We make and refurbish crystal pullers for silicon growers, whose seed lift ropes wear out and are replaced whole.
We need a seed lift wire rope, ready to hang between the winding drum and the seed chuck.

1. Load: 580 kg of chuck, seed and ingot. The winding head turns at up to 30 rpm.
2. Lift: 5 m. The drum is 200 mm across, with grooves of 2.15 mm radius and room for 14 turns. At the top, 0.5 m of rope hangs off it.
3. Heat: the seed end reaches 1,000 °C early in a run, with up to 200 kg hanging. Drum and winding head stay below 100 °C.
4. Atmosphere: pumped to 0.05 mbar, then argon at 15 to 30 mbar. Nothing may drip or evaporate into the melt. Air enters only when cool.
5. Chuck: its cup takes a 12 mm ball on a 60° conical seat and slips on sideways through an 8 mm slot. It must hang plumb.
6. Drum: its pocket takes a 9.5 mm ball, with a 7 mm slot. The groove starts 10 mm from the ball's centre.
7. Sway must be damped at a pocket in the winding head: 23.3 mm across, 21.5 mm long, corner radii up to 1.5 mm, with 14 mm openings at both ends. The seed end stops 300 mm below it.
8. The chuck must not turn against the head as the ingot grows heavier.
9. Life: 12 months.
10. Delivery: ready to hang, free of kinks, in a box 350 x 350 x 50 mm inside.
11. Volume: 3,000 a year, at a works cost below 600 euros.
12. The maker has turning, milling, grinding, presses, swaging, wire forming, sheet work, welding, heat treatment, polishing and clean packing. Its suppliers cover wire and rope, refractory metals, castings, forgings, plastics and fasteners.

## Design

**What hangs on the rope, and when**

The brief's 580 kg is 5,690 N. I rate the assembly at 650 kg, or 6,400 N, and size the rope and its lower end for that. There are two cases: full weight at moderate heat, and 200 kg, or 1,960 N, at 1,000 °C.

Sway is a third. At 30 rpm the head gives one push every two seconds. A pendulum about 1 m long has that period, and the seed passes through that length on every lift. The guide therefore has to take energy out, not just centre the rope.

**A rope that stays strong in the heat**

The drum groove suits a 4 mm rope. Heat-resistant steel would be cheaper, but at 1,000 °C it has roughly 90 MPa left. On the same metal area that is about 650 N, a third of the hot load. Tungsten keeps nearly half its strength there, hardly evaporates and runs without oil.

A solid tungsten wire can't wind on the drum: 4 mm bent round 200 mm is a surface strain of 2%. I choose 19 strands of 19 wires, each wire 0.16 mm. The metal area is 361 x 0.0201 = 7.26 mm², so 6,400 N gives 880 MPa. Bending on the drum adds 410,000 x 0.16 / 204 = 320 MPa. A 19 x 7 rope has nearly the same area, but its 0.27 mm wires would see about 540 MPa of bending on every pass.

I take the breaking load as 17.4 kN cold and 7.85 kN at 1,000 °C. Both are estimates still to be tested. They give factors of 2.7 at the cold rating and 4.0 at the hot load. Hoists that people work beside usually have about 5, and the groove takes no thicker rope, so the puller needs a cradle that bears the ingot before its door unlocks. Neither that nor the lower limit switch asked for below is in the model that follows, and no rope may be released until the puller has both. How the cradle takes the ingot's weight, and how it then frees the door, is still to be worked out for the puller.

**Keeping the seed from turning**

A rope laid all one way unwinds as the ingot grows. Here twelve right-hand outer strands lie over a left-hand core of seven, so their torques oppose each other. The outer lay is 26 mm. They don't cancel: at equal lay angles, twelve strands 1.6 mm from the centre outweigh six at 0.8 mm by four to one, so the rope still unwinds.

**How long, and what the dead turns do**

One drum turn takes π x 204 = 641 mm. Three turns that never leave the drum, 5 m of lift and 0.5 m of hanging rope need 7.4 m. I make the rope about 8.2 m, which leaves four turns on the drum at the bottom. Fully wound it fills twelve of the fourteen.

With friction assumed at 0.15, three turns leave e^(-0.15 x 6π) = 6% of the load at the drum end, or 380 N. The two ends therefore have very different jobs.

**Gripping tungsten at the hot end**

The chuck's 8 mm slot leaves only 2 mm on each side of the rope, too little for the screws of a clamp. A braze that survives 1,000 °C must be applied much hotter, which risks making the drawn wires brittle. So I swage a terminal onto the rope. The dies press its metal into the valleys between the outer strands, and the resulting ribs key it.

Plain tungsten bar tends to split in the dies. Stainless 310 swages easily, but by 1,000 °C its 3.7 mm bore grows about 0.05 mm more than the rope and the grip loosens. Molybdenum can be swaged at 250 °C, and its bore grows less than 0.01 mm more than the rope.

The ball is 12 mm for the cup and the shank 7.5 mm for the slot. Its section is 44.2 - 10.8 = 33.4 mm². That gives 191 MPa at the rating, against a yield of about 550 MPa cold, and 59 MPa at the hot load, against roughly 150 MPa for 100 hours at 1,000 °C.

The shank ends 44 mm from the ball's centre, for the sake of grip. The gripping bore is 46.6 mm long, or 542 mm², so 79 MPa of pressure holds 6,400 N at a friction of 0.15. The 10.4 kN proof load needs 128 MPa. A 10 mm grip would need about 370 MPa, more than I expect a swage to leave. Past the ball the wires are spread to 5.2 mm, and the ball closes in a cone behind them. This backs up the grip if heat relaxes it.

**A cheaper end for the cool drum**

The cost target decides this piece. Below 100 °C and at 380 N, molybdenum buys nothing, so the anchor ball is stainless 310. The ball is 9.5 mm and the neck 6 mm, ending 6 mm from the ball's centre and clear of the groove. Its grip covers 83 mm². At 200 MPa and a friction of 0.15 that holds 2.5 kN, against a proof load of 1.9 kN.

**Taking the sway out**

A metal bush would wear the wires, and graphite would shed dust above the melt. A PTFE sleeve runs dry in vacuum and stands 260 °C. It is 23 mm across and 21 mm long. By 100 °C it grows about 0.23 mm across, of the 0.3 mm that the pocket leaves, so it mustn't be turned oversize. Its 4.5 mm bore lets the rope run freely and touch the soft wall when it sways. It can't pass the shank or the neck, so it can't be lost.

**Making 3,000 a year**

- The rope is bought by the reel from a wire mill, in a common diameter. This suits the cost target better than a special. It is measured off, cut, cleaned and coiled here.
- Both terminals start as turned blanks with a through bore slightly wider than the rope. The hot one is more than ten diameters deep, so it is drilled and reamed from both ends. Both are then swaged and polished. Turning needs no forging dies at this volume.
- The sleeve is turned from rod, since PTFE can't be injection moulded. Its parted end is a seat, so it is faced in a second set-up.
- Three 2.5 x 100 mm nylon cable ties are bought. They are cut off before use.

**Order of assembly**

1. Cut the rope and thread on the sleeve, which can't go on later. Keep it a metre from the warm dies.
2. Swage on the pulling head, then set the length and swage on the anchor ball.
3. Spread the wires past both balls and dress them round.
4. Proof load each end separately against a capstan: 10.4 kN on the pulling head and 1.9 kN on the anchor ball. Pulling ball to ball would overload the anchor.
5. Polish, clean, coil and tie.

**Fitting the box without a kink**

I keep every bend above 60 mm radius, or 15 rope diameters. The coil's mean radius is 120 mm and the slight bends at the free ends are 80 mm. Eleven turns make a bundle 18.5 mm thick. With the ends standing out, the package measures about 259 x 303 x 35 mm.

**Check against the brief**

1. Load of 580 kg: met cold by calculation, with a rating of 650 kg and a factor of 2.7, but no release without the cradle. How hot the seed end is at full weight is to be asked of the buyer. Breaking load and grip are to be tested.
2. Lift of 5 m: met, with four turns left on the drum and twelve of fourteen filled at the top.
3. Heat: short-time strength is met by calculation, at a factor of 4.0. Creep over 12 months isn't shown: the rope at 270 MPa, and the head beyond 100 hours, are still to be worked out. The hot breaking load, and the grip after repeated soaks at 1,000 °C, are to be tested.
4. Atmosphere: met in choice of materials, with no oil, solder or plating. Cleanliness is to be tested. How to catch PTFE dust from the sleeve is still to be worked out.
5. Chuck: fit met, with a 12 mm ball and a 7.5 mm shank in the 8 mm slot. Hanging plumb isn't shown: the tilt that friction in the seat allows is to be worked out.
6. Drum: met, with a 9.5 mm ball and a 6 mm neck in the 7 mm slot, ending 4 mm short of the groove.
7. Sway: the sleeve fits its pocket. Damping and wear are to be tested.
8. Turning of the chuck: not met, by the sum above. Before release the rope needs a third layer, eighteen strands laid against the eighteen inside them: at equal lay angles they outweigh these by 18 x 3 to 12 x 2 + 6 x 1, or only 1.8 to one, which a steeper lay of the core can make up. The lays, the wire size and the price of such a rope are still to be worked out with the wire mill, and the model that follows lacks the third layer. How far the chuck then turns is to be tested.
9. Life of 12 months: to be tested.
10. Box and kinks: met, at about 259 x 303 x 35 mm and with no bend under 60 mm radius.
11. Cost: not costed, nor is capacity for 3,000 a year worked out; both are due before release. The rope's common diameter, the stainless anchor and the turned blanks serve it, but the third layer that point 8 asks for may make the rope dearer and is to be priced before release.

Three weak spots stay open. The anchor ball's grip, reckoned at 2.5 kN, wouldn't hold the full load, so the dead turns must never be run off. The winding head needs a lower limit switch that stops it with three turns still on the drum. Full weight at 1,000 °C would leave the rope a factor of only 1.2 at its rating and would make the molybdenum creep, so the puller must rule it out. And the upper limit switch must work, and be proved before release, because the hot head would ruin the sleeve.

design.py (build123d, millimetres) builds the pieces and their assembly, and ends with product, the parts list, where each made piece names the folder of its shop programs. Its other words: bodies: what moves as one, the first standing still; joins: how the copies of a body hold; joints: a tree, each at 0 in the pose drawn; flexible: thin and springy; stops: copies that meet at the end of a range; order: each copy with the way it comes from, and how far; show: about six seconds of the product at work; set: formed after fitting; part_of: the larger machine; in_place: wound, tied or threaded where it sits; carries: the load of its use; yearly: how many are made in a year; spec: the ratings, loads, sizes and flows of such a product.

FILE: design.py
"""Tungsten seed lift rope of a crystal puller, coiled and tied as it is delivered."""
from math import pi, sin, sqrt

from build123d import *


# Rope, 19 strands of 19 wires of 0.16: twelve right-hand strands over a left-hand core of seven, so that it doesn't untwist under load
ROPE_D = 4
STRANDS, LAY = 12, 26  # the outer strands
CROWN, VALLEY = 0.03, 0.13  # how far under the rope's round their tops and the valleys between them lie
FADE = 60  # they are drawn on the free ends and blend into the tied turns over this length; those turns and the single wires are left plain
SWAGED_D = 3.7  # mean bore as swaged: the valleys between the strands are full and the rope is squeezed from 58% to 68% metal
ROPE_TIP_D, ROPE_TIP, ROPE_TIP_R = 5.2, 0.8, 0.6  # past each ball the wires are spread wider than its bore, and dressed round

# Coil of eleven turns; angles round it count from +x, and round the bundle from its outer side over the top
COIL_R = 120
BUNDLE_D = 18.5
RIGHT_TIE, BACK_TIE, LEFT_TIE = -43, 92, 204
FRONT = BACK_TIE + 180
# Where the rope lies, from tie to tie: place on the coil, angle round the bundle, depth under its outside; two turns fill the middle
SEATS = [(RIGHT_TIE, 307, 0), (BACK_TIE, 354, 1.5), (FRONT, 354, 5), (BACK_TIE, 270, 4.5), (FRONT, 170, 4.5), (BACK_TIE, 129, 4.5),
         (FRONT, 73, 3), (BACK_TIE, 110, 0), (FRONT, 121, 0), (BACK_TIE, 150, 0), (FRONT, 158, 0), (BACK_TIE, 186, 0),
         (FRONT, 194, 0), (BACK_TIE, 223, 0), (FRONT, 231, 0), (BACK_TIE, 259, 0), (FRONT, 267, 0), (BACK_TIE, 296, 0),
         (160, 302, 1), (230, 310, 0), (FRONT, 325, -0.5), (RIGHT_TIE, 349, 0), (BACK_TIE, 33, 0),
         (FRONT, 18, 0), (BACK_TIE, 72, 0), (LEFT_TIE, 58, 0)]
TIES = [(RIGHT_TIE, 165), (BACK_TIE, 120), (LEFT_TIE, 205)]  # place on the coil, and of the head on the bundle
TIE_W, TIE_T = 2.5, 1
TIE_HEAD_L, TIE_HEAD_W, TIE_HEAD_H, TIE_HEAD_R = 5, 4.7, 3.6, 0.8
TIE_STUB = 0.8  # what is left of the tail
COIL_Z = TIE_T + BUNDLE_D / 2

# Terminals as swaged; the reach runs from the ball's centre to the end of the shank
HEAD_BALL_D, HEAD_SHANK_D, HEAD_REACH = 12, 7.5, 44  # takes the slotted cup of the seed chuck
ANCHOR_BALL_D, ANCHOR_NECK_D, ANCHOR_REACH = 9.5, 6, 6  # sits in the slotted pocket of the drum
TIP_D = 5.6  # flat round the bore
WEDGE_L = 1.5  # the ball closes in a cone behind the rope's spread tip, which backs up the grip
BELL_D, BELL_L = 4.3, 1.2  # rounded mouth where the loaded rope leaves
ROOT_R = 0.8  # between ball and shank
EDGE = 0.2  # chamfer at the end of the shank
HEAD = Pos(-38, -167, 24.5) * Rot(Z=128) * Rot(Y=1.5)
ANCHOR = Pos(54, -133, ANCHOR_BALL_D / 2) * Rot(Z=52) * Rot(Y=5)

# Damping sleeve; in use it is shut in a pocket of the furnace's winding head, and the rope runs through it
SLEEVE_D, SLEEVE_L, SLEEVE_R = 23, 21, 2
SLEEVE_BORE, SLEEVE_MOUTH = 4.5, 0.5
SLEEVE_GAP = 1  # to the shank
SLEEVE_TRAVEL = 14  # to the tied coil; uncoiled, it runs 8.14 m to the anchor ball
SLEEVE = HEAD * Pos(X=HEAD_REACH + SLEEVE_GAP)

# The free ends run straight between two slight bends, so far from the ball's centre and so far past the tie
HEAD_KNEE, ANCHOR_KNEE = 84, 24
TIE_KNEE, KNEE_R = 8, 80

# Loads in N
WORKING_LOAD = 6400
BREAKING_LOAD, HOT_BREAKING_LOAD = 17400, 7850  # of the rope, at 20 C and at 1000 C
DEAD_TURNS, ANCHOR_LOAD = 3, 380  # the turns that always stay on the drum, and what they leave of the working load
HEAD_PROOF, ANCHOR_PROOF = 0.6 * BREAKING_LOAD, 5 * ANCHOR_LOAD  # each end on its own against a capstan, never ball to ball


def rim(ball_d, d):
    """How far from its centre a ball is d across."""
    return sqrt(ball_d**2 - d**2) / 2


def coil_point(angle, around, depth):
    seat = Vector((BUNDLE_D - ROPE_D) / 2 - depth, 0).rotate(Axis.Y, -around)
    return (Vector(COIL_R, 0, COIL_Z) + seat).rotate(Axis.Z, angle)


def coil_path():
    """The centre line of the tied turns, in arcs from the right tie to the left."""
    points = [coil_point(*seat) for seat in SEATS]
    way = -(Edge.make_tangent_arc(points[1], Vector(0, -1).rotate(Axis.Z, BACK_TIE), points[0]) % 1)
    arcs = []
    for start, end in zip(points, points[1:]):
        arcs.append(Edge.make_tangent_arc(start, way, end))
        way = arcs[-1] % 1
    return arcs


def end_path(arc, place, knee, reach):
    """The centre line of a free end, from the arc that ends at its tie to a place on its terminal's axis."""
    corners = [arc @ 1, arc @ 1 + (arc % 1) * TIE_KNEE, *((place * Pos(X=x)).position for x in (knee, reach))]
    with BuildLine() as path:
        FilletPolyline(*corners, radius=KNEE_R)
    return path.edges()


def strand_section(path, along):
    """The outline of the outer strands, so far along a path; towards its start they blend into the round."""
    crown, valley = (Vector(ROPE_D / 2 - depth * sin(min(along / FADE, 1) * pi / 2), 0) for depth in (CROWN, VALLEY))
    strand = Edge.make_three_point_arc(valley, crown.rotate(Axis.Z, 180 / STRANDS), valley.rotate(Axis.Z, 360 / STRANDS))
    centre, way = path @ (along / path.length), path % (along / path.length)
    return Plane(centre, way.cross(Axis.Z.direction), way) * Wire([Rot(Z=360 * (k / STRANDS + along / LAY)) * strand for k in range(STRANDS)])


def make_strands(path):
    """The outer strands, laid round a path."""
    count = round(path.length / LAY * 2.5 * STRANDS)
    return Solid.make_loft([strand_section(path, path.length * n / count) for n in range(count + 1)])


def make_terminal(ball_d, shank_d, reach, bore):
    tip, root = (-rim(ball_d, TIP_D), TIP_D / 2), (rim(ball_d, shank_d), shank_d / 2)
    with BuildPart() as terminal:
        with BuildSketch() as profile:
            with BuildLine():
                ThreePointArc(tip, (0, ball_d / 2), root)
                Polyline(root, (reach - EDGE, shank_d / 2), (reach, shank_d / 2 - EDGE), (reach, bore / 2), (tip[0], bore / 2), tip)
            make_face()
            fillet(profile.vertices().sort_by_distance(root)[0], ROOT_R)
        revolve(axis=Axis.X)
    return terminal.part


def make_swaged_terminal(ball_d, shank_d, reach):
    tip, bore = -rim(ball_d, TIP_D), SWAGED_D / 2
    with BuildPart() as terminal:
        add(make_terminal(ball_d, shank_d, reach, SWAGED_D))
        with BuildSketch():
            with BuildLine():
                Polyline((reach, BELL_D / 2), (reach, 0), (tip, 0), (tip, ROPE_D / 2), (tip + WEDGE_L, bore), (reach - BELL_L, bore))
                TangentArc((reach - BELL_L, bore), (reach, BELL_D / 2), tangent=(1, 0))
            make_face()
        revolve(axis=Axis.X, mode=Mode.SUBTRACT)
    return terminal.part


def make_pulling_head():
    return make_swaged_terminal(HEAD_BALL_D, HEAD_SHANK_D, HEAD_REACH)


def make_anchor_ball():
    return make_swaged_terminal(ANCHOR_BALL_D, ANCHOR_NECK_D, ANCHOR_REACH)


def make_rope_end(terminal):
    """The rope in a terminal: its spread tip, and the waist that swaging leaves."""
    box = terminal.bounding_box()
    with BuildPart() as end:
        with BuildSketch(Plane.YZ.offset(box.max.X)):
            Circle(ROPE_D / 2)
        extrude(amount=-box.size.X)
        with BuildSketch(end.faces().sort_by(Axis.X)[0]):
            Circle(ROPE_TIP_D / 2)
        extrude(amount=ROPE_TIP)
        fillet(end.edges().sort_by(Axis.X)[0], ROPE_TIP_R)
        add(terminal, mode=Mode.SUBTRACT)
    return end.part


def make_laid_rope(anchor_x, head_x):
    """The rope from a place on the anchor ball's axis to one on the pulling head's."""
    first, *turns, last = coil_path()
    coil = Wire([first.trim(FADE / first.length, 1), *turns, last.trim(0, 1 - FADE / last.length)])
    with BuildPart() as tied:
        with BuildSketch(Plane(coil @ 0, z_dir=coil % 0)):
            Circle(ROPE_D / 2)
        sweep(path=coil)
    ends = []
    for arc, *end in ((first.reversed(), ANCHOR, ANCHOR_KNEE, anchor_x), (last, HEAD, HEAD_KNEE, head_x)):
        blend = Edge.make_three_point_arc(*(arc @ (1 - back / arc.length) for back in (FADE, FADE / 2, 0)))
        ends.append(make_strands(Wire([blend, *end_path(arc, *end)])))
    return tied.part.fuse(*ends, glue=True, tol=1e-4)


def make_rope():
    ends = [ANCHOR * make_rope_end(make_anchor_ball()), HEAD * make_rope_end(make_pulling_head())]
    return make_laid_rope(ANCHOR_REACH, HEAD_REACH).fuse(*ends, tol=1e-4)


def make_damping_sleeve():
    with BuildPart() as sleeve:
        with BuildSketch(Plane.YZ):
            Circle(SLEEVE_D / 2)
            Circle(SLEEVE_BORE / 2, mode=Mode.SUBTRACT)
        extrude(amount=SLEEVE_L)
        chamfer(sleeve.edges().filter_by(GeomType.CIRCLE).group_by(SortBy.RADIUS)[0], SLEEVE_MOUTH)
        fillet(sleeve.edges().filter_by(GeomType.CIRCLE).group_by(SortBy.RADIUS)[-1], SLEEVE_R)
    return sleeve.part


def make_cable_tie():
    """Drawn tight round the bundle, its tail cut off just above the head."""
    seat = Plane.YZ.offset(BUNDLE_D / 2)
    with BuildPart() as tie:
        with BuildSketch(seat):
            RectangleRounded(TIE_HEAD_W, TIE_HEAD_L, TIE_HEAD_R)
        extrude(amount=TIE_HEAD_H)
        fillet(tie.faces().sort_by(Axis.X)[-1].edges(), TIE_HEAD_R / 2)
        with BuildSketch(seat):
            Rectangle(TIE_W, TIE_T)
        extrude(amount=TIE_HEAD_H + TIE_STUB)
        with BuildSketch(Plane.XZ):
            Circle(BUNDLE_D / 2 + TIE_T)
            Circle(BUNDLE_D / 2, mode=Mode.SUBTRACT)
        extrude(amount=TIE_W / 2, both=True)
    return tie.part


if __name__ == "__main__":
    tie = make_cable_tie()
    assembly = Compound(children=[
        Location() * make_rope(),  # Rope-1
        HEAD * make_pulling_head(),  # Pulling head-1
        ANCHOR * make_anchor_ball(),  # Anchor ball-1
        SLEEVE * make_damping_sleeve(),  # Damping sleeve-1
        *[Rot(Z=place) * Pos(COIL_R, 0, COIL_Z) * Rot(Y=-head) * tie for place, head in TIES],  # Cable tie
    ])

HEAD_OUT, ANCHOR_OUT = -HEAD.x_axis.direction, -ANCHOR.x_axis.direction
product = {
    "name": "Tungsten seed lift rope",
    "yearly": 3000,
    "part_of": "Czochralski crystal puller",
    "pieces": {
        "Rope": {"folder": "rope", "material": "tungsten", "finish": "#77736b metal", "set": True},
        "Pulling head": {"folder": "pulling_head", "material": "molybdenum", "finish": "polished molybdenum, bright as stainless steel", "set": True},
        "Anchor ball": {"folder": "anchor_ball", "material": "stainless steel 310", "finish": "polished stainless steel", "set": True},
        "Damping sleeve": {"folder": "damping_sleeve", "material": "PTFE", "finish": "white plastic"},
        "Cable tie": {"bought": "cable tie 2.5 x 100, nylon, 80 N", "material": "pa66", "finish": "natural white nylon", "grams": 0.3, "flexible": True},
    },
    "bodies": {"rope": ["Rope-1"], "sleeve": ["Damping sleeve-1"]},
    "joins": [["Pulling head-1", "Rope-1", "crimp"], ["Anchor ball-1", "Rope-1", "crimp"],  # swaged all round; the ribs that this leaves in the bores lock between the strands
              *[[f"Cable tie-{n}", "Rope-1", "tie"] for n in (1, 2, 3)]],  # locked by their ratchets, and cut off before use
    "joints": [{"name": "sleeve", "type": "turn-slide", "on": "rope", "moves": "sleeve", "at": SLEEVE.position, "axis": -HEAD_OUT, "range": [-SLEEVE_GAP, SLEEVE_TRAVEL]}],  # the range while tied up
    "stops": [{"joint": "sleeve.slide", "at": -SLEEVE_GAP, "between": ["Damping sleeve-1", "Pulling head-1"]},  # in the furnace, the upper limit switch stops the hot head well short of it
              {"joint": "sleeve.slide", "at": SLEEVE_TRAVEL, "between": ["Damping sleeve-1", "Rope-1"]}],  # uncoiled, the anchor ball stops it
    "carries": [{"on": ["Pulling head-1"], "newtons": WORKING_LOAD, "way": HEAD_OUT}],  # borne uncoiled, hanging plumb from the drum
    "order": [{"put": ["Rope-1"]},  # straight until both ends are swaged, proof loaded and cleaned, then coiled
              {"put": ["Damping sleeve-1"], "from": HEAD_OUT, "travel": 80},  # kept a metre from the warm dies
              {"put": ["Pulling head-1"], "from": HEAD_OUT, "travel": 60},
              {"put": ["Anchor ball-1"], "from": ANCHOR_OUT, "travel": 20},
              {"put": ["Cable tie-1", "Cable tie-2", "Cable tie-3"], "in_place": "tied"}],
    "show": [{"move": {"sleeve.slide": SLEEVE_TRAVEL}, "seconds": 1.5},
             {"move": {"sleeve.slide": -SLEEVE_GAP}, "seconds": 1.5},
             {"move": {"sleeve.slide": SLEEVE_TRAVEL, "sleeve.turn": 180}, "seconds": 1.5},
             {"move": {"sleeve.slide": 0, "sleeve.turn": 360}, "seconds": 1.5}],
    "spec": {
        "mates": [["Pulling head-1", f"seed chuck ball {HEAD_BALL_D}"], ["Anchor ball-1", f"drum ball {ANCHOR_BALL_D}"],
                  ["Damping sleeve-1", f"guide bush {SLEEVE_D}"]],  # to the furnace's drawing: no standard covers them
        "drum": {"least_d": 30 * ROPE_D, "dead_turns": DEAD_TURNS},
        "loads": [{"on": "Pulling head-1", "newtons": WORKING_LOAD, "way": HEAD_OUT, "at": HEAD.position},
                  {"on": "Anchor ball-1", "newtons": ANCHOR_LOAD, "way": ANCHOR_OUT, "at": ANCHOR.position}],
        "breaking_newtons": {"20 C": BREAKING_LOAD, "1000 C": HOT_BREAKING_LOAD},
        "proof_newtons": {"Pulling head-1": HEAD_PROOF, "Anchor ball-1": ANCHOR_PROOF},
        "range_c": [20, 1000], "most_c": {"Damping sleeve-1": 260},  # only the pulling head and the rope next to it reach 1000 C, while the ingot is short
        "vacuum": ["Rope-1", "Pulling head-1", "Anchor ball-1", "Damping sleeve-1"],
        "mbar": 0.05, "meets": ["Ar"], "rpm": 30, "grams": 1270,
    },
}
